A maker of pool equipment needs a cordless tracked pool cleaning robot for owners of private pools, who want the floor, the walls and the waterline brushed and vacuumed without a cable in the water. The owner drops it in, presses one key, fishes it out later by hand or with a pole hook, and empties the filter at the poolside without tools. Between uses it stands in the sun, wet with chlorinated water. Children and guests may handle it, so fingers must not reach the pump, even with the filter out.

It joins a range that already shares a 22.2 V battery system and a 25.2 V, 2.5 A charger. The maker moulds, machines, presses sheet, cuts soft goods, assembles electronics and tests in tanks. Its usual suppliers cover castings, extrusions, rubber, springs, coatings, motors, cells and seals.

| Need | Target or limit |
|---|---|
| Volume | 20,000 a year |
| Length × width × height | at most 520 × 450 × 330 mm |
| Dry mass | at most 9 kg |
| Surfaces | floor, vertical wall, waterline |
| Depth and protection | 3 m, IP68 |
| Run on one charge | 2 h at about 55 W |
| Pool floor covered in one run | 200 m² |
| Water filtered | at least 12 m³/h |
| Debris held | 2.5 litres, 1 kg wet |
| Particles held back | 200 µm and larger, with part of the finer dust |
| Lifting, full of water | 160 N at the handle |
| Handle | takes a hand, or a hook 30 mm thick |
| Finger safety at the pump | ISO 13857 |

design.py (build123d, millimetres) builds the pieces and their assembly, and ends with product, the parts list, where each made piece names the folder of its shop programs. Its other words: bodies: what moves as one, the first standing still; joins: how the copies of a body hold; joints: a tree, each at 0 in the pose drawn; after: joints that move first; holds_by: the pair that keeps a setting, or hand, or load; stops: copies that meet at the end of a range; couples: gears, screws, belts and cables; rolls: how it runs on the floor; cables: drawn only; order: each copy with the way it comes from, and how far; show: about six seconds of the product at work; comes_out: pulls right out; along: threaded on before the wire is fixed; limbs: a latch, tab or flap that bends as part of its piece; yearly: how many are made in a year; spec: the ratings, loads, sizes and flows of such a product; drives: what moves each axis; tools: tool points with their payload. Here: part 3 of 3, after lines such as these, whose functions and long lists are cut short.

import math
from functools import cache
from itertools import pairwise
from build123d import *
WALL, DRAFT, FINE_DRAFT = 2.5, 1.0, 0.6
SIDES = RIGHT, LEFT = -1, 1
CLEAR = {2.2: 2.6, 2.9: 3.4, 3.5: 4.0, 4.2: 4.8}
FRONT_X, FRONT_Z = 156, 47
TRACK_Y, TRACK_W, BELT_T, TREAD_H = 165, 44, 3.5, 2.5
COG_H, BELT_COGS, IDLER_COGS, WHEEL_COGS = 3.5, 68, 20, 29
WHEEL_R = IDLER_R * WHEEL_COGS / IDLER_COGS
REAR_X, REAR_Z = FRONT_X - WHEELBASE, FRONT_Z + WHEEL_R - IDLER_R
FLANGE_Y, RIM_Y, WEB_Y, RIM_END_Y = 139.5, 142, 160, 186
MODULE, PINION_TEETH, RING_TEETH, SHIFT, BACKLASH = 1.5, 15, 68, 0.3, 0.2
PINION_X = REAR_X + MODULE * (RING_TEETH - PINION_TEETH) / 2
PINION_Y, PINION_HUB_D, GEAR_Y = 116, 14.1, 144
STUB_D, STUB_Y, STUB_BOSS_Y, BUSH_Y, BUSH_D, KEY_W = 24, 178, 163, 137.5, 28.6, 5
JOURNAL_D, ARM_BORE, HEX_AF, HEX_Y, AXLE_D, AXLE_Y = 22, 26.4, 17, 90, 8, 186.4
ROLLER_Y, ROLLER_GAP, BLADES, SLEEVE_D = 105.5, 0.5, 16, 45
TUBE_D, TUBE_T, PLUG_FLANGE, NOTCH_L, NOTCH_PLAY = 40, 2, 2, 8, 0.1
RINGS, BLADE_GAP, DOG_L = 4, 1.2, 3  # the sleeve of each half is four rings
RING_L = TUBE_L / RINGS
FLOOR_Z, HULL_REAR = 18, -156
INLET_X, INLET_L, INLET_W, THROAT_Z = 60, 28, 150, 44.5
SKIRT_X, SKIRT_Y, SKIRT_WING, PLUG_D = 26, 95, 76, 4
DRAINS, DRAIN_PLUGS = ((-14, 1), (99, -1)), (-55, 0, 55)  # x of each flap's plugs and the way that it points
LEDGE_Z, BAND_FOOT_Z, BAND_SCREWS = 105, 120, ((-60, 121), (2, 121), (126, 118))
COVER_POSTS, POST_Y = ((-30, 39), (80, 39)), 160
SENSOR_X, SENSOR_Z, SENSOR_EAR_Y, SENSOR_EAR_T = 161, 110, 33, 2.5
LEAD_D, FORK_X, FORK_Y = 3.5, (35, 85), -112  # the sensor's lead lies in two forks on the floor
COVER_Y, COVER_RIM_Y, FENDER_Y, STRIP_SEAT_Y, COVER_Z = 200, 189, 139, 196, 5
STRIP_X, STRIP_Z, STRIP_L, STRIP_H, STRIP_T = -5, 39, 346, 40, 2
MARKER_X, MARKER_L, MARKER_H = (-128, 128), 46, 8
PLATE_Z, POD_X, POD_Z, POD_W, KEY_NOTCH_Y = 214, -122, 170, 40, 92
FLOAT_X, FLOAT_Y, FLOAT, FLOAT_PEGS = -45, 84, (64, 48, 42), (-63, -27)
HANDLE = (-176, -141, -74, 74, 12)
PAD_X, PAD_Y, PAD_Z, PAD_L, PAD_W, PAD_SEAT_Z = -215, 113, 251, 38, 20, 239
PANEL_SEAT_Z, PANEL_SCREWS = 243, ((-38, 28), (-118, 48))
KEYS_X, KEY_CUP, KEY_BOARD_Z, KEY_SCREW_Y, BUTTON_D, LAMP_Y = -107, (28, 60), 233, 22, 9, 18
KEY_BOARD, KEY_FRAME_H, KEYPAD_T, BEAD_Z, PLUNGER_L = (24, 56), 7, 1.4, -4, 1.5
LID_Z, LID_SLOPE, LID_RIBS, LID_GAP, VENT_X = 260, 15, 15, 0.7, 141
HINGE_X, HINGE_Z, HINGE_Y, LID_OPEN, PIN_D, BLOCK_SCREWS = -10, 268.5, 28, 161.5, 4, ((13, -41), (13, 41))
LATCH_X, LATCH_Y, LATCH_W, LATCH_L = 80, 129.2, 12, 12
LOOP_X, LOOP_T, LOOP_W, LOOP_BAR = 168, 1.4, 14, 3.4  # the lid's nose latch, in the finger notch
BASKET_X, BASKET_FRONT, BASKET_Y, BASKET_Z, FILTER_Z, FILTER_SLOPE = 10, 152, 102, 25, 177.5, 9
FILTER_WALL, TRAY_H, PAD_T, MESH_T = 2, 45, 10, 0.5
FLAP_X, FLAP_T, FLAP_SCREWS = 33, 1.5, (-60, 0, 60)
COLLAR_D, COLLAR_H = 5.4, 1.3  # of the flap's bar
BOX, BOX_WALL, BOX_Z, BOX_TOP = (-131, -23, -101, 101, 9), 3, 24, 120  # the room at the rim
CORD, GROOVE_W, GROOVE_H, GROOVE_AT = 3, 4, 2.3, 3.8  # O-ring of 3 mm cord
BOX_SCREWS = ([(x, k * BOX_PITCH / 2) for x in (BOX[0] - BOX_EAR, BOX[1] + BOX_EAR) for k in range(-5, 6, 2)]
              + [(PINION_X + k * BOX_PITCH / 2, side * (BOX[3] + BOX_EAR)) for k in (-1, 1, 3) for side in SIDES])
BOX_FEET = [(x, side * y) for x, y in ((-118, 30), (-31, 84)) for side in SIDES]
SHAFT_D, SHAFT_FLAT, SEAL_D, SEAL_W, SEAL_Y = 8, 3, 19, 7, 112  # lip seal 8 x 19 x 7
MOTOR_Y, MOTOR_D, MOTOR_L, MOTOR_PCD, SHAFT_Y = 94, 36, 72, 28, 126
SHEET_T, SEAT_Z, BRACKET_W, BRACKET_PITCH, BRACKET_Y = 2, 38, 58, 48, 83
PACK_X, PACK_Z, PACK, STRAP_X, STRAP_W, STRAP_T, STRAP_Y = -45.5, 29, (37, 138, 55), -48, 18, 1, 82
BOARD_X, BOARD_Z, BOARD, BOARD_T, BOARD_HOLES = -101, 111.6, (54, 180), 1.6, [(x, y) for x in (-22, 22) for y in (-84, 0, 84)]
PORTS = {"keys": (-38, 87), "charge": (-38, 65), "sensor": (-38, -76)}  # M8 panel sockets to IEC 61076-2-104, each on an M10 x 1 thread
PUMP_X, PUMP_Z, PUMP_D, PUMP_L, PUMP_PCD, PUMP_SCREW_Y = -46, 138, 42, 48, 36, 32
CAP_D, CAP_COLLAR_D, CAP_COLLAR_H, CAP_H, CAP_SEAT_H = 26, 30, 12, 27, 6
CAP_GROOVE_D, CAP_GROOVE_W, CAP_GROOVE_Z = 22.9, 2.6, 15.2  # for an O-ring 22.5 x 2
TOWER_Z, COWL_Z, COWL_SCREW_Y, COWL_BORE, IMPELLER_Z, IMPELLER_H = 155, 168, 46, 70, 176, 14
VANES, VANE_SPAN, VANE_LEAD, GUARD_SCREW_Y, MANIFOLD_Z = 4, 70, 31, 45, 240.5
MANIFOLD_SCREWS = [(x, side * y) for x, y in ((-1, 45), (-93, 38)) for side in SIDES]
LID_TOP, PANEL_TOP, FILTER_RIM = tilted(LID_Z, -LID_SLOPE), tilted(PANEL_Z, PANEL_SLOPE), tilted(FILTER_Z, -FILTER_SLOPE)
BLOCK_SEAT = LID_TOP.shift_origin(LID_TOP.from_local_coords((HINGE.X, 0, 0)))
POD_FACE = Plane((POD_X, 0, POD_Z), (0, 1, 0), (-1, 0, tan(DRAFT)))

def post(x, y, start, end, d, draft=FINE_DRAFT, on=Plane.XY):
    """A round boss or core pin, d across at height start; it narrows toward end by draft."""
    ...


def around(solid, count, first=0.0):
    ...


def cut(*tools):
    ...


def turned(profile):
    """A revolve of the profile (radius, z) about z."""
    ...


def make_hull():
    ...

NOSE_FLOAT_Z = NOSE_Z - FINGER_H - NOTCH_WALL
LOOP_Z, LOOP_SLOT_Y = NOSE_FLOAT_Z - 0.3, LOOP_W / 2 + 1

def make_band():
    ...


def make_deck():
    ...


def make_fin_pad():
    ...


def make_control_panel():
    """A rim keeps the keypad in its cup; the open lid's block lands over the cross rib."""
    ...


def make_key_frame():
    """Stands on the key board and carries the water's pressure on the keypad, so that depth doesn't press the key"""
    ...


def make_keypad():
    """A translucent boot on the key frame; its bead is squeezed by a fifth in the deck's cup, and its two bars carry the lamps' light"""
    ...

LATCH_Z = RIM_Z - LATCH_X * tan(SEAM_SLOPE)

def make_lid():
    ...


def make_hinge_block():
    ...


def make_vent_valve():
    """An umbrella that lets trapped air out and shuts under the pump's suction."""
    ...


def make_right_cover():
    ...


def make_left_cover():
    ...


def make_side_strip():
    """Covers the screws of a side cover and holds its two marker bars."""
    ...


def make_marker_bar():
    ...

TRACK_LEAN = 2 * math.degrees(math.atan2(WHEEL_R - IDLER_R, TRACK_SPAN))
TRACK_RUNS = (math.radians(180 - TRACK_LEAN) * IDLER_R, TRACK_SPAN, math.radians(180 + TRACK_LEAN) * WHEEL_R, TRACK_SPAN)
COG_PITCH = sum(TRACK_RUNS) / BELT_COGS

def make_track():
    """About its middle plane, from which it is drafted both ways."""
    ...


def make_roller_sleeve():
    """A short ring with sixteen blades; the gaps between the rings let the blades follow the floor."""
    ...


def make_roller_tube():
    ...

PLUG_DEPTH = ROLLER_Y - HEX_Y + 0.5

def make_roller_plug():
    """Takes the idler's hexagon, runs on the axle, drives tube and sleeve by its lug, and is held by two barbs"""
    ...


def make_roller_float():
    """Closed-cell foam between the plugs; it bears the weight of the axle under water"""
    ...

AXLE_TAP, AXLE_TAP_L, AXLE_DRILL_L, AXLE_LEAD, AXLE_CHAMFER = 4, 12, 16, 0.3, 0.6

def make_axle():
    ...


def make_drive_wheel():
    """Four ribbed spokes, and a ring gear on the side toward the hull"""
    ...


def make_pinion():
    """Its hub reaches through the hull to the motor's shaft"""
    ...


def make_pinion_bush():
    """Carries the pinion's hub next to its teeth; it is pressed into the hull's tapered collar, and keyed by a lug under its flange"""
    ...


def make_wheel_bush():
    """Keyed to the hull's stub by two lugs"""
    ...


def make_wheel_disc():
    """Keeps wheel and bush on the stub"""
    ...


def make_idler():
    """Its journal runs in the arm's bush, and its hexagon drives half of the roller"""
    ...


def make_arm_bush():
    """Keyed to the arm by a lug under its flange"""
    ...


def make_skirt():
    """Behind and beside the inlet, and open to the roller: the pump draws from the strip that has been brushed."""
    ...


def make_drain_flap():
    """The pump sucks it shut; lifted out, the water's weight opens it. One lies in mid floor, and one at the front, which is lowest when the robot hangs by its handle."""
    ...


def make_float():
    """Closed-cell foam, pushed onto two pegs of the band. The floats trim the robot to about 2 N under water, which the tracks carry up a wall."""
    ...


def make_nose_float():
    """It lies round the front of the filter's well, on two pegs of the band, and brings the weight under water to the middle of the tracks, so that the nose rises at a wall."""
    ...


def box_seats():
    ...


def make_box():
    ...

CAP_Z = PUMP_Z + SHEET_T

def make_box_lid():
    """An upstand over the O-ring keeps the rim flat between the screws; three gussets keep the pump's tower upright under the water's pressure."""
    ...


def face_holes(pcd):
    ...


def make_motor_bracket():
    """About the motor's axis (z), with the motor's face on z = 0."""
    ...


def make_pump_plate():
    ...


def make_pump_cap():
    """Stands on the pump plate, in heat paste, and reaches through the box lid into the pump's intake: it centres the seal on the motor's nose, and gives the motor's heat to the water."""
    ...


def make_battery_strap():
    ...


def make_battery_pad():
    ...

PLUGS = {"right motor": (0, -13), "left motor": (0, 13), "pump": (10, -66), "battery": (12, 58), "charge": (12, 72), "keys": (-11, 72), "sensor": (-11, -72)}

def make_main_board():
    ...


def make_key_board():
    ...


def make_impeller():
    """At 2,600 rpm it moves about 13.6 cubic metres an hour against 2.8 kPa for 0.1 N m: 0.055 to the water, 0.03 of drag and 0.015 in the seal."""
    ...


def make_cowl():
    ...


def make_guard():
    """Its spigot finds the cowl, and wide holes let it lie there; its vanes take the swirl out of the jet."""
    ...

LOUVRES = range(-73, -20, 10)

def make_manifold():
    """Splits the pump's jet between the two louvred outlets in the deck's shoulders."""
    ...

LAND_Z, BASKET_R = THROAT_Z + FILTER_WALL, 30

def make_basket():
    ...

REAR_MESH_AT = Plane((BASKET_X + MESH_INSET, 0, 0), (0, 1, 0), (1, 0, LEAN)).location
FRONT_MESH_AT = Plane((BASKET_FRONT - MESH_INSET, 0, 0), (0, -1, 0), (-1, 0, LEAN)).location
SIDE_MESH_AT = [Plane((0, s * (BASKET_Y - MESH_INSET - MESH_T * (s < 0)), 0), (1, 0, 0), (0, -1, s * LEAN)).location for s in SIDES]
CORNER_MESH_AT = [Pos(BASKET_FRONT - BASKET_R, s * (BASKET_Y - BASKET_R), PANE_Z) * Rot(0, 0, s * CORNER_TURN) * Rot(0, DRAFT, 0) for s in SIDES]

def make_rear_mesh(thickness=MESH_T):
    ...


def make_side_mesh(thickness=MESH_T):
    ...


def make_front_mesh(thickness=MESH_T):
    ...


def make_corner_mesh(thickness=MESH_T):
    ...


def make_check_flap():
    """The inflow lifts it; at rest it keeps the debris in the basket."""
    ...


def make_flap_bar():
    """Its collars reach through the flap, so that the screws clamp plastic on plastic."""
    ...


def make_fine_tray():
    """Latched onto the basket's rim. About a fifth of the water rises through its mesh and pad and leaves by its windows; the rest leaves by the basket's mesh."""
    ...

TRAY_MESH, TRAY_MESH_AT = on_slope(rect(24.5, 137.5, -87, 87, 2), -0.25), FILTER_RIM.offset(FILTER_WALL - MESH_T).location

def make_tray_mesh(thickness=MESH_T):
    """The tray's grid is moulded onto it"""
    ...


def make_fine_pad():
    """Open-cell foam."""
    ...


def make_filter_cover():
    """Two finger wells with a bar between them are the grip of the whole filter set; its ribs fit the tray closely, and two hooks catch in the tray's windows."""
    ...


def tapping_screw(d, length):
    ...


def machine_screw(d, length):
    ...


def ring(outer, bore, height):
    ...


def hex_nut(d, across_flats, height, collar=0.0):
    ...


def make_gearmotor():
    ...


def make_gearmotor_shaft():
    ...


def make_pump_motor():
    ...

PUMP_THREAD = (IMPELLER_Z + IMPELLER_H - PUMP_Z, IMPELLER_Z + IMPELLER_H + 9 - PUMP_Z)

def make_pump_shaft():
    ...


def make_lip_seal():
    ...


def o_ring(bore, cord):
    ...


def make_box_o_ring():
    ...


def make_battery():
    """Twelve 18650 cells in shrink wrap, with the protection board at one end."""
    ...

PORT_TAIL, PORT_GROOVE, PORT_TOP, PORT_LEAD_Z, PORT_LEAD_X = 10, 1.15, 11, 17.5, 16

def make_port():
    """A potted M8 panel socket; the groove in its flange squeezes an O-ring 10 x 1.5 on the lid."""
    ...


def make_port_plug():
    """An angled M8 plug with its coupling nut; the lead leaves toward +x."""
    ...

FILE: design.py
def make_grommet():
    with BuildPart() as grommet:
        add(turned([(1.6, -1.5), (5.5, -1.5), (5.5, 0), (4.4, 0), (4.4, 2), (5.1, 2), (4, 3.5), (1.6, 3.5)]))
    return grommet.part


SENSOR_FACE = (50, 24)


def make_ranging_sensor():
    """It looks ahead, toward +x, through the water in the hull and the hull's front wall."""
    with BuildPart() as sensor:
        with BuildSketch():
            SlotOverall(2 * SENSOR_EAR_Y + 8, 8, rotation=90)
            with GridLocations(1, 2 * SENSOR_EAR_Y, 1, 2):
                Circle(CLEAR[2.9] / 2, mode=Mode.SUBTRACT)
        extrude(amount=SENSOR_EAR_T)
        Box(8, *SENSOR_FACE, align=(Align.CENTER, Align.CENTER, Align.MIN))
        fillet(sensor.edges().filter_by(Axis.X).group_by(Axis.Z)[-1], 6)
    return sensor.part


SOCKET_TAIL, SOCKET_END, SOCKET_CAP_Z = 14, 14, 6.5


def make_charging_socket():
    """It is put in from inside, with its lead potted in; nut and cap go on from outside."""
    with BuildPart() as socket:
        add([post(0, 0, -SOCKET_TAIL, -WALL - 3, 14, 0), post(0, 0, -WALL - 3, -WALL - 0.05, 19, 0), post(0, 0, -WALL - 1, SOCKET_END, 12, 0)])
        cut(post(0, 0, SOCKET_END, 5, 8.4, 0))
        add([post(x, 0, 5, 12, 1.6, 0) for x in (-2, 2)])
    return socket.part


def make_socket_cap():
    with BuildPart() as cap:
        add(post(0, 0, 0, 10, 19, 0))
        cut(post(0, 0, 0, SOCKET_END - SOCKET_CAP_Z, 12, 0), *around(post(10, 0, 1, 10, 2.4, 0), 12))
    return cap.part


def make_hinge_pin():
    """Its outer half has a straight knurl of 4.25 that bites into the panel's lug; it is drawn plain"""
    with BuildPart() as pin:
        Cylinder(PIN_D / 2, 10, align=(Align.CENTER, Align.CENTER, Align.MIN))
        chamfer(pin.edges().filter_by(GeomType.CIRCLE), 0.4)
    return pin.part


# ---------------------------------------------------------------- places
def outward(side, x, y, z, turn=0.0):
    """A place on one side, with z pointing away from the middle; turn is seen from the right."""
    return Location((x, side * y, z), (-side * 90, 0, 0)) * Rot(0, 0, -side * turn)


FACING, OVER = Rot(0, 0, -90), Rot(180, 0, 0)
IDLER_TURN = 180 / IDLER_COGS - 90
ROLLER_TURN = IDLER_TURN + 60  # by one face of the hexagon
WHEEL_TURN = 90 - TRACK_LEAN + math.degrees(((BELT_COGS // 2 + 0.5) * COG_PITCH - sum(TRACK_RUNS[:2])) / WHEEL_R)
PINION_TURN = WHEEL_TURN % (360 / RING_TEETH) * RING_TEETH / PINION_TEETH
PUMP_FACE = Pos(PUMP_X, 0, PUMP_Z)
SOCKET = POD_FACE.location
PORT_AT = {name: Pos(x, y, BOX_TOP + BOX_WALL) * Rot(0, 0, 180 * (name == "charge")) for name, (x, y) in PORTS.items()}
RING_AT = [Pos(0, 0, RING_L * (k + k % 2)) * Rot(180 * (k % 2), 0, 0) for k in range(RINGS)]
VENT = LID_TOP.location * Pos(VENT_X / math.cos(math.radians(LID_SLOPE)) + 0.3, 0, 0)
HIGHEST_FLOAT = PLATE_Z - WALL

if __name__ == "__main__":
    track, strip, marker, fin_pad, drain_flap = make_track(), make_side_strip(), make_marker_bar(), make_fin_pad(), make_drain_flap()
    drive_wheel, idler, pinion, wheel_bush, wheel_disc, arm_bush = make_drive_wheel(), make_idler(), make_pinion(), make_wheel_bush(), make_wheel_disc(), make_arm_bush()
    sleeve, tube, plug, roller_float, foam_float = make_roller_sleeve(), make_roller_tube(), make_roller_plug(), make_roller_float(), make_float()
    gearmotor, output, bracket, seal, pinion_bush = make_gearmotor(), make_gearmotor_shaft(), make_motor_bracket(), make_lip_seal(), make_pinion_bush()
    port, port_plug, port_ring, port_nut = make_port(), make_port_plug(), o_ring(10, 1.5), hex_nut(10, 16, 5)
    side_mesh, corner_mesh, battery_pad, pin = make_side_mesh(), make_corner_mesh(), make_battery_pad(), make_hinge_pin()
    st22, st29, st35, st35_long, st42 = (tapping_screw(*size) for size in ((2.2, 6.5), (2.9, 9.5), (3.5, 9.5), (3.5, 13), (4.2, 16)))
    m3, m4 = machine_screw(3, 6), machine_screw(4, 12)
    assembly = Compound(children=[
        Location() * make_hull(),  # Hull-1
        Location() * make_band(),  # Band-1
        Location() * make_deck(),  # Deck-1
        Location() * make_right_cover(),  # Right cover-1
        Location() * make_left_cover(),  # Left cover-1
        *[outward(s, STRIP_X, COVER_Y, STRIP_Z) * strip for s in SIDES],  # Side strip
        *[outward(s, x, STRIP_SEAT_Y, STRIP_Z) * marker for s in SIDES for x in MARKER_X],  # Marker bar
        *[Pos(PAD_X, s * PAD_Y, PAD_Z) * fin_pad for s in SIDES],  # Fin pad
        Pos(SKIRT_X, 0, FLOOR_Z) * make_skirt(),  # Skirt-1
        *[Pos(x, 0, FLOOR_Z) * Rot(0, 0, 90 - 90 * way) * drain_flap for x, way in DRAINS],  # Drain flap
        *[Pos(FLOAT_X, s * FLOAT_Y, HIGHEST_FLOAT) * foam_float for s in SIDES],  # Float
        Pos(0, 0, NOSE_FLOAT_Z) * make_nose_float(),  # Nose float-1
        *[outward(RIGHT, 0, -s * TRACK_Y, 0) * track for s in SIDES],  # Track
        *[outward(s, REAR_X, WEB_Y, REAR_Z, WHEEL_TURN) * drive_wheel for s in SIDES],  # Drive wheel
        *[outward(s, REAR_X, WEB_Y, REAR_Z) * wheel_bush for s in SIDES],  # Wheel bush
        *[outward(s, REAR_X, WEB_Y, REAR_Z) * wheel_disc for s in SIDES],  # Wheel disc
        *[outward(s, PINION_X, PINION_Y, REAR_Z, PINION_TURN) * pinion for s in SIDES],  # Pinion
        *[outward(s, PINION_X, WEB_Y, REAR_Z) * pinion_bush for s in SIDES],  # Pinion bush
        *[outward(s, FRONT_X, WEB_Y, FRONT_Z, IDLER_TURN) * idler for s in SIDES],  # Idler
        *[outward(s, FRONT_X, WEB_Y, FRONT_Z) * arm_bush for s in SIDES],  # Arm bush
        *[outward(s, FRONT_X, ROLLER_GAP + PLUG_FLANGE, FRONT_Z, ROLLER_TURN) * tube for s in SIDES],  # Roller tube
        *[outward(s, FRONT_X, ROLLER_GAP + PLUG_FLANGE, FRONT_Z, ROLLER_TURN) * at * sleeve for s in SIDES for at in RING_AT],  # Roller sleeve
        *[outward(s, FRONT_X, y, FRONT_Z, ROLLER_TURN) * way * plug for s in SIDES for y, way in ((ROLLER_GAP, Location()), (ROLLER_Y, OVER))],  # Roller plug
        *[outward(s, FRONT_X, ROLLER_GAP + PLUG_DEPTH + WALL, FRONT_Z) * roller_float for s in SIDES],  # Roller float
        outward(LEFT, FRONT_X, 0, FRONT_Z) * make_axle(),  # Axle-1
        Location() * make_box(),  # Sealed box-1
        Location() * make_box_lid(),  # Box lid-1
        Pos(0, 0, BOX_TOP - GROOVE_H / 2) * make_box_o_ring(),  # Box O-ring-1
        *[place * seal for place in (*(outward(s, PINION_X, SEAL_Y - SEAL_W, REAR_Z) for s in SIDES), Pos(PUMP_X, 0, CAP_Z + CAP_H - SEAL_W))],  # Lip seal
        *[outward(s, PINION_X, MOTOR_Y, REAR_Z) * gearmotor for s in SIDES],  # Gearmotor
        *[outward(s, PINION_X, MOTOR_Y, REAR_Z, PINION_TURN) * output for s in SIDES],  # Gearmotor shaft
        *[outward(s, PINION_X, MOTOR_Y, REAR_Z, 90 + 90 * s) * bracket for s in SIDES],  # Motor bracket
        Pos(PACK_X, 0, PACK_Z) * make_battery(),  # Battery pack-1
        *[Pos(x, 0, z) * battery_pad for x, z in ((PACK_X, BOX_Z + BOX_WALL), (STRAP_X, PACK_Z + PACK[2] - 1))],  # Battery pad
        Pos(STRAP_X, 0, SEAT_Z) * make_battery_strap(),  # Battery strap-1
        Pos(BOARD_X, 0, BOARD_Z) * OVER * make_main_board(),  # Main board-1
        PORT_AT["keys"] * port,  # Key port-1
        PORT_AT["charge"] * port,  # Charge port-1
        PORT_AT["sensor"] * port,  # Sensor port-1
        PORT_AT["keys"] * port_plug,  # Key plug-1
        PORT_AT["charge"] * port_plug,  # Charge plug-1
        PORT_AT["sensor"] * port_plug,  # Sensor plug-1
        *[at * Pos(0, 0, PORT_GROOVE / 2) * port_ring for at in PORT_AT.values()],  # Port O-ring
        *[Pos(x, y, BOX_TOP) * OVER * Rot(0, 0, 30 * (name == "sensor")) * port_nut for name, (x, y) in PORTS.items()],  # Port nut
        PUMP_FACE * make_pump_motor(),  # Pump motor-1
        PUMP_FACE * make_pump_shaft(),  # Pump motor shaft-1
        PUMP_FACE * make_pump_plate(),  # Pump plate-1
        Pos(PUMP_X, 0, CAP_Z) * make_pump_cap(),  # Pump cap-1

        Pos(PUMP_X, 0, CAP_Z + CAP_GROOVE_Z) * o_ring(22.5, 2),  # Cap O-ring-1
        Pos(PUMP_X, 0, IMPELLER_Z) * make_impeller(),  # Impeller-1
        Pos(PUMP_X, 0, IMPELLER_Z + IMPELLER_H) * ring(10, 5.3, 1),  # Impeller washer-1
        Pos(PUMP_X, 0, IMPELLER_Z + IMPELLER_H + 1) * hex_nut(5, 8, 4.7, 1.5),  # Impeller nut-1
        Pos(PUMP_X, 0, COWL_Z) * make_cowl(),  # Pump cowl-1
        Pos(PUMP_X, 0, PLATE_Z) * make_guard(),  # Pump guard-1
        Location() * make_manifold(),  # Outlet manifold-1
        Pos(SENSOR_X, 0, SENSOR_Z) * make_ranging_sensor(),  # Ranging sensor-1
        SOCKET * make_charging_socket(),  # Charging socket-1
        SOCKET * Pos(0, 0, SOCKET_CAP_Z) * make_socket_cap(),  # Socket cap-1
        SOCKET * hex_nut(12, 18, 6),  # Panel nut-1
        Location() * make_control_panel(),  # Control panel-1
        Pos(KEYS_X, 0, PANEL_SEAT_Z - KEYPAD_T) * make_keypad(),  # Keypad-1
        Pos(KEYS_X, 0, KEY_BOARD_Z + BOARD_T) * make_key_frame(),  # Key frame-1
        Pos(KEYS_X, 0, KEY_BOARD_Z) * make_key_board(),  # Key board-1
        Pos(KEYS_X, 0, KEY_BOARD_Z - 9) * make_grommet(),  # Grommet-1
        Location() * make_lid(),  # Lid-1
        BLOCK_SEAT.location * make_hinge_block(),  # Hinge block-1
        *[outward(s, HINGE_X, HINGE_Y - 5, HINGE_Z) * pin for s in SIDES],  # Hinge pin
        VENT * make_vent_valve(),  # Vent valve-1
        Location() * make_basket(),  # Basket-1
        REAR_MESH_AT * make_rear_mesh(),  # Rear mesh-1
        FRONT_MESH_AT * make_front_mesh(),  # Front mesh-1
        *[at * side_mesh for at in SIDE_MESH_AT],  # Side mesh
        *[at * corner_mesh for at in CORNER_MESH_AT],  # Corner mesh
        Pos(FLAP_X, 0, LAND_Z) * make_check_flap(),  # Check flap-1
        Pos(FLAP_X, 0, LAND_Z + COLLAR_H) * make_flap_bar(),  # Flap bar-1
        Location() * make_fine_tray(),  # Fine tray-1
        TRAY_MESH_AT * make_tray_mesh(),  # Tray mesh-1
        FILTER_RIM.offset(FILTER_WALL).location * make_fine_pad(),  # Fine pad-1
        FILTER_RIM.offset(TRAY_H).location * make_filter_cover(),  # Filter cover-1
        *[Pos(x, y, BOX_TOP + BOX_WALL) * st35_long for x, y in BOX_SCREWS],  # Box screw
        *[Pos(x, y, BOX_Z - WALL) * OVER * st42 for x, y in BOX_FEET],  # Floor screw
        *[Pos(x, y, SEAT_Z + SHEET_T) * st35 for x, y in box_seats()[:4]],  # Bracket screw
        *[Pos(x, y, SEAT_Z + STRAP_T) * st35 for x, y in box_seats()[4:]],  # Strap screw
        *[face * Pos(x, y, SHEET_T) * m3 for face, pcd in (*((outward(s, PINION_X, MOTOR_Y, REAR_Z), MOTOR_PCD) for s in SIDES), (PUMP_FACE, PUMP_PCD)) for x, y in face_holes(pcd)],  # Motor screw
        *[Pos(PUMP_X, s * PUMP_SCREW_Y, PUMP_Z) * OVER * st35_long for s in SIDES],  # Pump plate screw
        *[Pos(BOARD_X + x, y, BOARD_Z - BOARD_T) * OVER * st29 for x, y in BOARD_HOLES],  # Board screw
        *[Pos(PUMP_X, s * COWL_SCREW_Y, COWL_Z + WALL) * st35_long for s in SIDES],  # Cowl screw
        *[Pos(PUMP_X, s * GUARD_SCREW_Y, PLATE_Z + WALL) * st35 for s in SIDES],  # Guard screw
        *[Pos(x, y, PLATE_Z + WALL) * st35 for x, y in MANIFOLD_SCREWS],  # Manifold screw
        *[Pos(x, s * y, BAND_FOOT_Z + WALL) * st35_long for x, y in BAND_SCREWS for s in SIDES],  # Band screw
        *[Pos(SENSOR_X, s * SENSOR_EAR_Y, SENSOR_Z + SENSOR_EAR_T) * st29 for s in SIDES],  # Sensor screw
        *[outward(s, PINION_X, SHAFT_Y + 3, REAR_Z) * m4 for s in SIDES],  # Pinion screw
        *[outward(s, REAR_X, STUB_BOSS_Y + WALL, REAR_Z) * st42 for s in SIDES],  # Wheel screw
        *[outward(s, FRONT_X, AXLE_Y + WALL, FRONT_Z) * m4 for s in SIDES],  # Axle screw
        *[outward(s, x, POST_Y + WALL, z) * st42 for s in SIDES for x, z in COVER_POSTS],  # Cover screw
        *[Pos(PAD_X, s * PAD_Y, PAD_SEAT_Z + 2) * st35 for s in SIDES],  # Fin screw
        *[Pos(KEYS_X, s * KEY_SCREW_Y, KEY_BOARD_Z + BOARD_T) * st22 for s in SIDES],  # Key board screw
        *[Pos(PANEL_SCREWS[0][0], s * PANEL_SCREWS[0][1], PANEL_SEAT_Z + 2) * st35_long for s in SIDES],  # Front panel screw
        *[Pos(PANEL_SCREWS[1][0], s * PANEL_SCREWS[1][1], PANEL_SEAT_Z + 2) * st35 for s in SIDES],  # Rear panel screw
        *[BLOCK_SEAT.location * Pos(x, y, -WALL) * OVER * st29 for x, y in BLOCK_SCREWS],  # Block screw
        *[Pos(FLAP_X, y, LAND_Z + COLLAR_H + 2) * st29 for y in FLAP_SCREWS],  # Flap screw
    ])
    assembly.locate(FACING)


# ---------------------------------------------------------------- product
SILVER, BLACK, WHITE, GREY, RUBBER = "#c3c9ce plastic", "#121316 plastic", "#f1efe6 plastic", "#3b3f45 plastic", "black rubber"
UP, DOWN, AHEAD, BACK, LEFTWARD, RIGHTWARD = (0, 0, 1), (0, 0, -1), (1, 0, 0), (-1, 0, 0), (0, 1, 0), (0, -1, 0)
HANDS = (("right", RIGHT, 1), ("left", LEFT, 2))
GEARMOTOR = "brushless DC gear motor 36 mm, 24 V 12 W, 40:1, 125 rpm, 0.45 N m, Hall sensors"
PUMP_MOTOR = "brushless motor 42 mm, 24 V 35 W, 2800 rpm, 0.11 N m"


def faced(point):
    """A point or direction of the robot's own frame, as FACING turns it."""
    x, y, z = point
    return [y, -x, z]


def made(name, material, finish, **more):
    return {name: {"folder": name.lower().replace(" ", "_"), "material": material, "finish": finish, **more}}


def stainless(size, *names):
    return {name: {"bought": size, "material": "stainless steel 316", "finish": "stainless steel"} for name in names}


def copies(name, count, first=1):
    return [f"{name}-{k}" for k in range(first, first + count)]


def thread(male, d, pitch, start, end, x=0, y=0):
    return {"male": male, "d": d, "pitch": pitch, "from": [x, y, start], "to": [x, y, end]}


def put(what, way=None, travel=40, path=()):
    return {"put": [what] if isinstance(what, str) else what, **({"from": faced(way), "travel": travel} if way else {}), **({"path": [faced(move) for move in path]} if path else {})}


def group(name, *steps):
    return {"group": name, "steps": list(steps)}


def lead(d, finish, *points):
    return {"d": d, "finish": finish, "through": [["frame", faced(at), faced(way)] for at, way in points]}


def plugged(name, offset=0):
    """The end of a lead in its socket, under the main board."""
    return (BOARD_X + PLUGS[name][0] + offset, PLUGS[name][1], BOARD_Z - BOARD_T - 6), UP


def in_box(name):
    """The tail of a panel socket, inside the box."""
    return (*PORTS[name], BOX_TOP + BOX_WALL - PORT_TAIL), DOWN


def at_port(name):
    """The end of a lead in its angled plug, on the box."""
    at = PORT_AT[name] * Pos(PORT_LEAD_X, 0, PORT_LEAD_Z)
    return at.position, -at.x_axis.direction


def motor_lead(side):
    """It lies in a loop behind the motor; with these 200 mm the box lid is held clear above the box for plugging."""
    rows = ((PINION_X, MOTOR_Y - MOTOR_L, REAR_Z - 8, 0, -1, 0), (-109.5, 10, 57, -1, 0, 0), (-122, 23, 57, 0, 1, 0), (-122, 70, 59, 0, 1, 0.1), (-122, 85, 75, 0, 0, 1), (-120, 70, 90, 0.1, -1, 0), (-107, 27, 90, 0.35, -1, 0))
    return [((x, side * y, z), (dx, side * dy, dz)) for x, y, z, dx, dy, dz in rows]


def battery_wire(k):
    """One of the pack's three wires, in a loop as long as the motors'."""
    z = 92 + 2.4 * k
    loop = [((x, y, z), way) for x, y, way in ((-31, 46, LEFTWARD), (-31, 82, LEFTWARD), (-43, 94, BACK), (-57, 94, BACK), (-69, 82, RIGHTWARD), (-66, 49, RIGHTWARD), (-77 + 2 * k, 38, BACK))]
    return [((-31, 35 - 3 * k, PACK_Z + PACK[2] - 2), UP), *loop, ((BOARD_X + PLUGS["battery"][0] + 4 * k, 48, z), LEFTWARD), plugged("battery", 4 * k)]


def motor_steps(side, n):
    out = [0, side, 0]
    return [group(f"motor {n}", put([f"Gearmotor-{n}", f"Gearmotor shaft-{n}"]), put(f"Motor bracket-{n}", out), put(copies("Motor screw", 4, 4 * n - 3), out)),
            put(f"@motor {n}", path=[[0, -27 * side, 0], [0, 0, 110]])]


def sleeve_rings(n):
    return copies("Roller sleeve", RINGS, RINGS * (n - 1) + 1)


def running_gear_steps(side, n):
    out = [0, side, 0]
    return [put(f"Pinion bush-{n}", out, 30), put(f"Pinion-{n}", out, 70), put(f"Pinion screw-{n}", out, 60), put(f"Wheel bush-{n}", out, 60), put(f"Drive wheel-{n}", out, 60), put(f"Wheel disc-{n}", out), put(f"Wheel screw-{n}", out), put(f"Arm bush-{n}", out, 50),
            group(f"roller {n}", put(f"Roller tube-{n}"), *(put(ring, out, 110) for ring in sleeve_rings(n)), put(f"Roller float-{n}", [0, -side, 0], 90), put(f"Roller plug-{2 * n - 1}", [0, -side, 0]), put(f"Roller plug-{2 * n}", out)),
            put(f"@roller {n}", AHEAD, 110), put(f"Idler-{n}", out, 110), put(f"Track-{n}", out, 60)]


def cover_steps(hand, side, n):
    out = [0, side, 0]
    return [put(f"{hand.title()} cover-1", out, 70), put([*copies("Cover screw", 2, 2 * n - 1), f"Axle screw-{n}"], out, 60),
            group(f"strip {n}", put(f"Side strip-{n}"), put(copies("Marker bar", 2, 2 * n - 1), [0, -side, 0], 20)), put(f"@strip {n}", out, 20)]


MESHES = ["Rear mesh-1", "Front mesh-1", *copies("Side mesh", 2), *copies("Corner mesh", 2)]
FILTER_SET = ["Basket-1", *MESHES, "Check flap-1", "Flap bar-1", *copies("Flap screw", 3), "Fine tray-1", "Tray mesh-1", "Fine pad-1", "Filter cover-1"]
PORT_PINS = {"Key": 5, "Charge": 3, "Sensor": 4}
LATCH_BEND, LOOP_BEND, LOOP_ROOT = 5, 7, 208
UNLATCHED = {"right latch": LATCH_BEND, "left latch": LATCH_BEND, "nose latch": LOOP_BEND}
MOTOR_THREADS, PUMP_THREADS = ([thread(False, 3, 0.5, 0, -6, x, y) for x, y in face_holes(pcd)] for pcd in (MOTOR_PCD, PUMP_PCD))

product = {
    "name": "Cordless tracked pool cleaning robot",
    "yearly": 20000,
    "pieces": {
        **made("Hull", "ASA", SILVER), **made("Band", "ASA", BLACK), **made("Deck", "ASA", SILVER),
        **made("Right cover", "ASA", SILVER), **made("Left cover", "ASA", SILVER), **made("Side strip", "ASA", BLACK),
        **made("Marker bar", "PC", "#c9d37c plastic"), **made("Fin pad", "TPE", RUBBER),
        **made("Skirt", "TPE", RUBBER), **made("Drain flap", "TPE", RUBBER),
        **made("Float", "foam", WHITE), **made("Nose float", "foam", WHITE),
        **made("Track", "TPU", RUBBER), **made("Drive wheel", "acetal (POM)", GREY), **made("Idler", "acetal (POM)", BLACK),
        **made("Wheel bush", "HDPE", WHITE), **made("Wheel disc", "acetal (POM)", GREY), **made("Pinion", "acetal (POM)", WHITE), **made("Arm bush", "HDPE", WHITE), **made("Pinion bush", "HDPE", WHITE),
        **made("Roller tube", "PVC", GREY), **made("Roller sleeve", "TPE", RUBBER), **made("Roller plug", "acetal (POM)", BLACK), **made("Roller float", "foam", WHITE),
        **made("Axle", "stainless steel 316", "stainless steel", threads=[thread(False, AXLE_TAP, 0.7, way * AXLE_Y, way * (AXLE_Y - AXLE_TAP_L)) for way in SIDES]),
        **made("Sealed box", "PC-ABS", GREY), **made("Box lid", "PC-ABS", GREY), **made("Pump cap", "aluminium 6061-T6", "dark grey anodised aluminium"),
        **made("Motor bracket", "stainless steel 304", "stainless steel"), **made("Pump plate", "stainless steel 304", "stainless steel"),
        **made("Battery strap", "stainless steel 304", "stainless steel"), **made("Battery pad", "foam", "black foam"),
        **made("Main board", "FR4", "green"), **made("Key board", "FR4", "green"),
        **made("Impeller", "PP-GF30", BLACK), **made("Pump cowl", "PP-GF30", BLACK), **made("Pump guard", "PP-GF30", BLACK), **made("Outlet manifold", "ASA", "#2b3036 plastic"),
        **made("Control panel", "ASA", BLACK), **made("Keypad", "silicone", "#4a5058 plastic"), **made("Key frame", "PC", "clear"),
        **made("Lid", "PC", "#2c4a55 clear"), **made("Hinge block", "ASA", BLACK), **made("Vent valve", "silicone", "#dfe8ea plastic"),
        **made("Basket", "ABS", BLACK), **made("Rear mesh", "fabric", WHITE), **made("Front mesh", "fabric", WHITE), **made("Side mesh", "fabric", WHITE), **made("Corner mesh", "fabric", WHITE),
        **made("Check flap", "silicone", RUBBER), **made("Flap bar", "ABS", BLACK),
        **made("Fine tray", "ABS", BLACK), **made("Tray mesh", "fabric", WHITE), **made("Fine pad", "foam", WHITE), **made("Filter cover", "PC", "clear"),
        "Gearmotor": {"bought": GEARMOTOR, "finish": "steel", "grams": 350, "threads": MOTOR_THREADS},
        "Gearmotor shaft": {"bought": GEARMOTOR, "finish": "stainless steel", "material": "stainless steel 316", "grams": 20, "threads": [thread(False, 4, 0.7, SHAFT_Y - MOTOR_Y, SHAFT_Y - MOTOR_Y - 11)]},
        "Pump motor": {"bought": PUMP_MOTOR, "finish": "black paint", "grams": 300, "threads": PUMP_THREADS},
        "Pump motor shaft": {"bought": PUMP_MOTOR, "finish": "stainless steel", "material": "stainless steel 316", "grams": 30, "threads": [thread(True, 5, 0.8, *PUMP_THREAD)]},
        "Battery pack": {"bought": "lithium-ion battery pack 6S2P 18650, 22.2 V 7 Ah, with thermistor and protection board (over-current, cell voltages, charging 0 to 45 C, discharge to 60 C)", "finish": "#2a62b8 plastic", "grams": 630},
        "Lip seal": {"bought": "twin-lip shaft seal 8 x 19 x 7 NBR", "material": "rubber NBR", "finish": RUBBER, "grams": 3},
        "Box O-ring": {"bought": "O-ring 195 x 3 NBR", "material": "rubber NBR", "finish": RUBBER, "grams": 5},
        "Cap O-ring": {"bought": "ORING 22.5x2", "material": "rubber NBR", "finish": RUBBER}, "Port O-ring": {"bought": "ORING 10x1.5", "material": "rubber NBR", "finish": RUBBER},
        **{f"{name} port": {"bought": f"{pins}-pin M8 panel socket IP68, 30 V 3 A, potted, with its wires", "material": "stainless steel 316", "finish": "stainless steel", "grams": 7,
                            "threads": [thread(True, 10, 1, 0, -PORT_TAIL), thread(True, 8, 1, 3, PORT_TOP)]} for name, pins in PORT_PINS.items()},
        **{f"{name} plug": {"bought": f"{pins}-pin angled M8 plug IP68, 30 V 3 A, moulded on its lead", "finish": BLACK, "grams": 5, "threads": [thread(False, 8, 1, 4, PORT_TOP)]} for name, pins in PORT_PINS.items()},
        "Grommet": {"bought": "sealing grommet for an 8 mm hole and 3.5 mm cable, EPDM", "material": "rubber EPDM", "finish": RUBBER, "grams": 1},
        "Ranging sensor": {"bought": "potted underwater ultrasonic ranging sensor, 3.3 V 0.1 W, IP68", "finish": BLACK, "grams": 20},
        "Charging socket": {"bought": "2-pin charging socket IP68, 30 V 5 A", "finish": BLACK, "grams": 10, "threads": [thread(True, 12, 1.5, -WALL, SOCKET_END)]},
        "Socket cap": {"bought": "sealing screw cap M12 x 1.5 for the charging socket", "finish": BLACK, "grams": 2, "threads": [thread(False, 12, 1.5, 0, SOCKET_END - SOCKET_CAP_Z)]},
        # The M3 and M4 screws are bought with a locking patch on their threads; they are listed and drawn plain
        **stainless("ISO4035 M10x1", "Port nut"), **stainless("ISO4035 M12x1.5", "Panel nut"), **stainless("ISO7040 M5", "Impeller nut"), **stainless("ISO7089 M5", "Impeller washer"),
        **stainless("half-length knurled pin 4 x 10", "Hinge pin"), **stainless("ISO7045 M3x6", "Motor screw"), **stainless("ISO7045 M4x12", "Pinion screw", "Axle screw"),
        **stainless("TAPPING 2.2x6.5", "Key board screw"), **stainless("TAPPING 2.9x9.5", "Board screw", "Block screw", "Flap screw", "Sensor screw"),
        **stainless("TAPPING 3.5x9.5", "Bracket screw", "Strap screw", "Guard screw", "Manifold screw", "Fin screw", "Rear panel screw"),
        **stainless("TAPPING 3.5x13", "Box screw", "Pump plate screw", "Cowl screw", "Band screw", "Front panel screw"),
        **stainless("TAPPING 4.2x16", "Floor screw", "Wheel screw", "Cover screw"),
    },
    "bodies": {
        "frame": ["Hull-1"],
        **{f"{hand} wheel": [f"Drive wheel-{n}"] for hand, side, n in HANDS},
        **{f"{hand} pinion": [f"Pinion-{n}", f"Gearmotor shaft-{n}", f"Pinion screw-{n}"] for hand, side, n in HANDS},
        **{f"{hand} roller": [f"Idler-{n}", f"Roller tube-{n}", *sleeve_rings(n), f"Roller float-{n}", *copies("Roller plug", 2, 2 * n - 1)] for hand, side, n in HANDS},
        "impeller": ["Impeller-1", "Pump motor shaft-1", "Impeller washer-1", "Impeller nut-1"],
        "lid": ["Lid-1", "Hinge block-1", "Vent valve-1", *copies("Block screw", 2)],
        "filter": FILTER_SET,
    },
    "joins": [
        *([f"Side strip-{n}", f"{hand.title()} cover-1", "snap"] for hand, side, n in HANDS),
        *([c, "Deck-1", "press"] for c in (*copies("Fin pad", 2), "Grommet-1", "Keypad-1")), *([c, "Band-1", "press"] for c in (*copies("Float", 2), "Nose float-1")),
        *([c, "Hull-1", "snap"] for c in ("Skirt-1", *copies("Drain flap", 2))), ["Vent valve-1", "Lid-1", "snap"],
        *([c, "Hull-1", "press"] for c in copies("Pinion bush", 2)), ["Lip seal-1", "Sealed box-1", "press"], ["Lip seal-2", "Sealed box-1", "press"], ["Lip seal-3", "Pump cap-1", "press"],
        *([f"Roller plug-{k}", f"Roller tube-{(k + 1) // 2}", "snap"] for k in range(1, 5)),
        *([c, f"Roller tube-{n}", "press"] for hand, side, n in HANDS for c in (*sleeve_rings(n), f"Roller float-{n}")),
        *([c, "Control panel-1", "press"] for c in copies("Hinge pin", 2)),
        *(["Basket-1", c, "overmould"] for c in MESHES), ["Fine tray-1", "Tray mesh-1", "overmould"], ["Battery pad-1", "Sealed box-1", "glue"], ["Battery pad-2", "Battery strap-1", "glue"],
        ["Fine tray-1", "Basket-1", "snap"], ["Filter cover-1", "Fine tray-1", "snap"],
        ["Fine pad-1", "Fine tray-1", "snap"],  # the soft pad is squeezed in and tucked under six rigid tabs
    ],
    "joints": [
        *({"name": f"{hand} {what}", "type": "hinge", "on": "frame", "moves": f"{hand} {what}", "at": faced((x, side * WEB_Y, z)), "axis": faced((0, 1, 0))}
          for hand, side, n in HANDS for what, x, z in (("wheel", REAR_X, REAR_Z), ("pinion", PINION_X, REAR_Z), ("roller", FRONT_X, FRONT_Z))),
        {"name": "impeller", "type": "hinge", "on": "frame", "moves": "impeller", "at": faced((PUMP_X, 0, IMPELLER_Z)), "axis": DOWN},
        {"name": "lid", "type": "hinge", "on": "frame", "moves": "lid", "at": faced((HINGE_X, 0, HINGE_Z)), "axis": faced((0, -1, 0)), "range": [0, LID_OPEN], "after": UNLATCHED, "holds_by": "hand"},
        {"name": "filter", "type": "slide", "on": "frame", "moves": "filter", "at": faced((INLET_X, 0, BASKET_Z)), "axis": UP, "range": [0, 210], "comes_out": True, "after": {**UNLATCHED, "lid": LID_OPEN}, "holds_by": "hand"},
    ],
    "limbs": [
        *({"name": f"{hand} latch", "of": "Lid-1", "box": [[LATCH_X - 7, side * LATCH_Y - 2, LATCH_Z - LATCH_L - 6], [LATCH_X + 7, side * LATCH_Y + 2, LATCH_Z - 0.5]],
           "at": faced((LATCH_X, side * (LATCH_Y - 0.8), LATCH_Z)), "axis": faced((-side, 0, 0)), "range": [0, LATCH_BEND]} for hand, side, n in HANDS),
        {"name": "nose latch", "of": "Lid-1", "box": [[LOOP_X - 1, -LOOP_W / 2 - 1, LOOP_Z - LOOP_BAR - 1], [LOOP_X + LOOP_T + 0.6, LOOP_W / 2 + 1, LOOP_ROOT - 1]],
         "at": faced((LOOP_X + LOOP_T / 2, 0, LOOP_ROOT)), "axis": faced(LEFTWARD), "range": [0, LOOP_BEND]},
        {"name": "check flap", "of": "Check flap-1", "box": [[7, -82, -1], [48, 82, 3]], "at": faced((FLAP_X + 7, 0, LAND_Z + FLAP_T / 2)), "axis": faced((0, -1, 0)), "range": [0, 50]},
    ],
    "stops": [{"joint": "lid", "at": 0, "between": ["Lid-1", "Band-1"]}, {"joint": "lid", "at": LID_OPEN, "between": ["Hinge block-1", "Control panel-1"]}, {"joint": "filter", "at": 0, "between": ["Basket-1", "Hull-1"]}],
    "couples": [
        *({"follows": f"{hand} pinion", "drive": f"{hand} wheel", "ratio": RING_TEETH / PINION_TEETH, "between": [f"Pinion-{n}", f"Drive wheel-{n}"]} for hand, side, n in HANDS),
        *({"follows": f"{hand} roller", "drive": f"{hand} wheel", "ratio": WHEEL_COGS / IDLER_COGS, "between": [f"Idler-{n}", f"Drive wheel-{n}"], "belt": f"Track-{n}"} for hand, side, n in HANDS),
    ],
    "drives": [
        *({"joint": f"{hand} wheel", "by": [f"Gearmotor-{n}", f"Gearmotor shaft-{n}"], "rated": 1.7, "peak": 4, "speed": 160} for hand, side, n in HANDS),
        {"joint": "impeller", "by": ["Pump motor-1", "Pump motor shaft-1"], "rated": 0.11, "peak": 0.2, "speed": 15600},
    ],
    "rolls": {"along": faced(AHEAD), "wheels": [[f"{hand} wheel", f"Drive wheel-{n}"] for hand, side, n in HANDS]},
    "tools": [{"on": "Basket-1", "at": faced((INLET_X, 0, 100)), "payload_kg": 1}],
    # Rails: 22.2 V from the pack (2.5 A at work, 5 A fuse; J1, with its thermistor), switched by the on/off controller U2; 3.3 V, 0.15 A, from the converter U3;
    #   25.2 V, 2.5 A from the outside charger, by the socket, the charge port, J2, a 4 A fuse, a switch that U1 opens outside 0 to 45 C in the pack, and a diode.
    # Stop: the key, and a charger on the socket, shut all three bridges at once, without the controller; held for two seconds, the key has U2 switch the supply off.
    # Right and left gearmotor (0.4 A, 1.4 A peak): drivers U6 and U7 (2.5 A), their Hall sensors on the controller U4; 8-core leads to J5 and J6.
    # Pump motor (1.7 A, 3.1 A peak, no sensors): driver U8 (8 A), with an amplifier on each phase's current for vector control; 3-core lead to J7.
    #   The controller holds it to 38 W, and stops all drives when its power shows that the robot is out of the water.
    # Key and lamps: 5-core lead to the key port and J3. Ranging sensor: the controller's serial port; 4-core lead to the sensor port and J4.
    # The box is wired, shut and leak-tested as a unit; the leads of keys, socket and sensor are plugged onto it from outside.
    # The pump motor's 10 W of heat leave by its cap, which stands in the pump's intake (about 1.1 K/W); the other 5 W by the box's walls.
    "cables": [
        *(lead(3.5, RUBBER, *motor_lead(side), plugged(f"{hand} motor")) for hand, side, n in HANDS),
        lead(3, RUBBER, ((PUMP_X, -PUMP_D / 2, 96), RIGHTWARD), ((PUMP_X, -46, 94), RIGHTWARD), ((-66, -66, 91), BACK), ((-76, -66, 91), BACK), plugged("pump")),
        *(lead(d, finish, *battery_wire(k)) for d, finish, k in ((2.2, "red rubber", -1), (1.2, "white rubber", 0), (2.2, RUBBER, 1))),
        lead(3, RUBBER, in_box("charge"), ((-50, 67, 101), (-1, 0.1, -0.1)), ((-72, 71, 99), (-1, 0.1, -0.2)), ((-81, 72, 96), BACK), plugged("charge")),
        lead(3, RUBBER, in_box("keys"), ((-50, 87, 101), BACK), ((-76, 86, 99), (-1, -0.1, -0.2)), ((-101, 77, 94), (-1, -0.45, 0)), plugged("keys")),
        lead(3, RUBBER, in_box("sensor"), ((-50, -77, 101), (-1, 0, -0.1)), ((-101, -76, 94), (-1, 0.3, 0)), plugged("sensor")),
        lead(LEAD_D, RUBBER, (POD_FACE.from_local_coords((0, 0, -SOCKET_TAIL)), AHEAD), ((-96, 13, 168), (0, 1, -0.2)), ((-100, 48, 156), (-0.4, 1, -0.4)), ((-122, 80, 141), (-0.2, 1, -0.1)),
             ((-104, 100, 141), AHEAD), ((-84, 82, 141), (0.3, -1, 0)), ((-68, 65, 140.5), AHEAD), at_port("charge")),
        lead(LEAD_D, RUBBER, ((SENSOR_X, -SENSOR_FACE[0] / 2, SENSOR_Z + 14), RIGHTWARD), ((SENSOR_X, -60, 120), (-0.1, -1, -0.2)), ((148, -99, 108), (-1, -0.9, -0.4)), ((126, -109, 97), (-1, -0.1, -0.7)),
             ((101, FORK_Y, 60), (-0.1, 0, -1)), *(((x, FORK_Y, FLOOR_Z + WALL + 3), BACK) for x in reversed(FORK_X)), ((15, -108, 42), (-0.5, 0.1, 1)), ((0, -104, 100), (-0.1, 0.1, 1)),
             ((-1, -93, 133), (0, 1, 0.8)), ((-13, -77, 140.5), (-1, 0.2, 0)), at_port("sensor")),
        lead(LEAD_D, RUBBER, ((KEYS_X, 0, KEY_BOARD_Z - 5), DOWN), ((KEYS_X, 0, KEY_BOARD_Z - 10), DOWN), ((KEYS_X, 12, 212), LEFTWARD), ((-104, 90, 213), (0.1, 1, 0.05)), ((-91, 117, 217), (1, 0.6, 0.05)), ((-70, 123, 217), AHEAD),
             ((-28, 122, 217), (1, -0.1, 0.1)), ((-5, 106, 227), (0.5, -1, 0)), ((0.5, KEY_NOTCH_Y, 213), DOWN), ((0.5, 90, 160), DOWN), ((-14, 87, 140.5), BACK), at_port("keys")),
        lead(1, RUBBER, ((KEYS_X, 0, KEY_BOARD_Z - 5.5), UP), ((KEYS_X, -4, KEY_BOARD_Z - 2), RIGHTWARD), ((KEYS_X, -11, KEY_BOARD_Z - 2), RIGHTWARD)),
    ],
    "order": [
        put("Hull-1"), put(["Skirt-1", *copies("Drain flap", 2)], DOWN, 20), put("Ranging sensor-1", UP, 80), put(copies("Sensor screw", 2), UP, 80),
        group("power unit",
              put("Sealed box-1"), put("Lip seal-1", [0, -1, 0], 20), put("Lip seal-2", [0, 1, 0], 20),
              *motor_steps(RIGHT, 1), *motor_steps(LEFT, 2), put(copies("Bracket screw", 4), UP, 100),
              put("Battery pad-1", UP, 100), put("Battery pack-1", UP, 100), put("Battery pad-2", UP, 50), put("Battery strap-1", UP, 100), put(copies("Strap screw", 2), UP, 100), put("Box O-ring-1", UP, 20),
              group("box top", put("Box lid-1"), put(copies("Port O-ring", 3), UP), put([f"{name} port-1" for name in PORT_PINS], UP), put(copies("Port nut", 3), DOWN),
                    group("pump motor", put(["Pump motor-1", "Pump motor shaft-1"]), put("Pump plate-1", UP, 70), put(copies("Motor screw", 4, 9), UP, 70),
                          group("pump cap", put("Pump cap-1"), put("Lip seal-3", UP, 20), put("Cap O-ring-1", UP, 20)), put("@pump cap", UP, 70)),
                    put("@pump motor", DOWN, 100), put(copies("Pump plate screw", 2), DOWN, 70), put("Main board-1", DOWN), put(copies("Board screw", 6), DOWN)),
              put("@box top", UP), put(copies("Box screw", len(BOX_SCREWS)), UP),
              put("Pump cowl-1", UP), put(copies("Cowl screw", 2), UP, 60), put("Impeller-1", UP, 50), put("Impeller washer-1", UP), put("Impeller nut-1", UP)),
        put("@power unit", UP, 170), put(copies("Floor screw", 4), DOWN), put("Sensor plug-1", UP),
        *running_gear_steps(RIGHT, 1), *running_gear_steps(LEFT, 2), put("Axle-1", [0, -1, 0], 390),
        group("band", put("Band-1"), put("Charging socket-1", path=[POD_FACE.z_dir * -18, (0, 0, -60)]), put("Panel nut-1", POD_FACE.z_dir, 30), put("Socket cap-1", POD_FACE.z_dir, 30), put([*copies("Float", 2), "Nose float-1"], DOWN, 100)),
        put("Charge plug-1", UP), put("@band", UP, 110), put(copies("Band screw", 6), UP, 120),
        put("Pump guard-1", UP), put(copies("Guard screw", 2), UP), put("Outlet manifold-1", UP), put(copies("Manifold screw", 4), UP, 50),
        group("deck", put("Deck-1"), put("Grommet-1", DOWN, 20), put("Key board-1", UP), put(copies("Key board screw", 2), UP), put("Key frame-1", UP), put("Keypad-1", UP)),
        put("@deck", UP, 50), put(copies("Fin screw", 2), UP), put(copies("Fin pad", 2), UP, 20), put("Key plug-1", path=[(0, 0, 9), (70, 0, 0), (0, 0, 130)]),
        *(step for hand in HANDS for step in cover_steps(*hand)),
        group("basket", put(MESHES), put("Basket-1", DOWN, 170), put("Check flap-1", UP, 140), put("Flap bar-1", UP, 140), put(copies("Flap screw", 3), UP, 140)),
        put("@basket", UP, 230), group("tray", put("Tray mesh-1"), put("Fine tray-1", DOWN, 70), put("Fine pad-1", UP, 60)), put("@tray", UP, 110), put("Filter cover-1", UP, 80),
        group("lid", put("Lid-1"), put("Hinge block-1", UP), put(copies("Block screw", 2), -LID_TOP.z_dir, 60), put("Vent valve-1", UP, 20),
              put("Control panel-1", -LID_TOP.x_dir), put("Hinge pin-1", (0, -1, 0), 110), put("Hinge pin-2", (0, 1, 0), 110)),
        put("@lid", UP, 90), put([*copies("Front panel screw", 2), *copies("Rear panel screw", 2)], UP),
    ],
    "show": [
        {"move": {"roll": 350, "impeller": 1440, "check flap": 45}, "seconds": 2, "steady": True},
        {"move": {"roll": 0, "impeller": 2160}, "seconds": 1.2, "steady": True},
        {"move": {"check flap": 0, **UNLATCHED}, "seconds": 0.3},
        {"move": {"lid": LID_OPEN}, "seconds": 1},
        {"move": {"filter": 170}, "seconds": 1},
        {"move": {"filter": 0}, "seconds": 0.7},
        {"move": {"lid": 0}, "seconds": 0.8},
    ],
    "spec": {"size": [400, 455, 291], "grams": 7500,
             "volts": 22.2, "watts": 55, "ip": 68, "run_hours": 2,
             "loads": [{"on": "Band-1", "newtons": 160, "way": UP, "at": faced((HANDLE[0], 0, 232))}],  # lifted by its handle, full of water
             "flows": [{"of": "water", "bar": 0.05, "in": faced((INLET_X, 0, FLOOR_Z + 5)), "out": faced((LOUVRES[2] + 5, 95, 238)), "open": {"check flap": 45}}]},  # the pump's pressure with the filter blocked
}
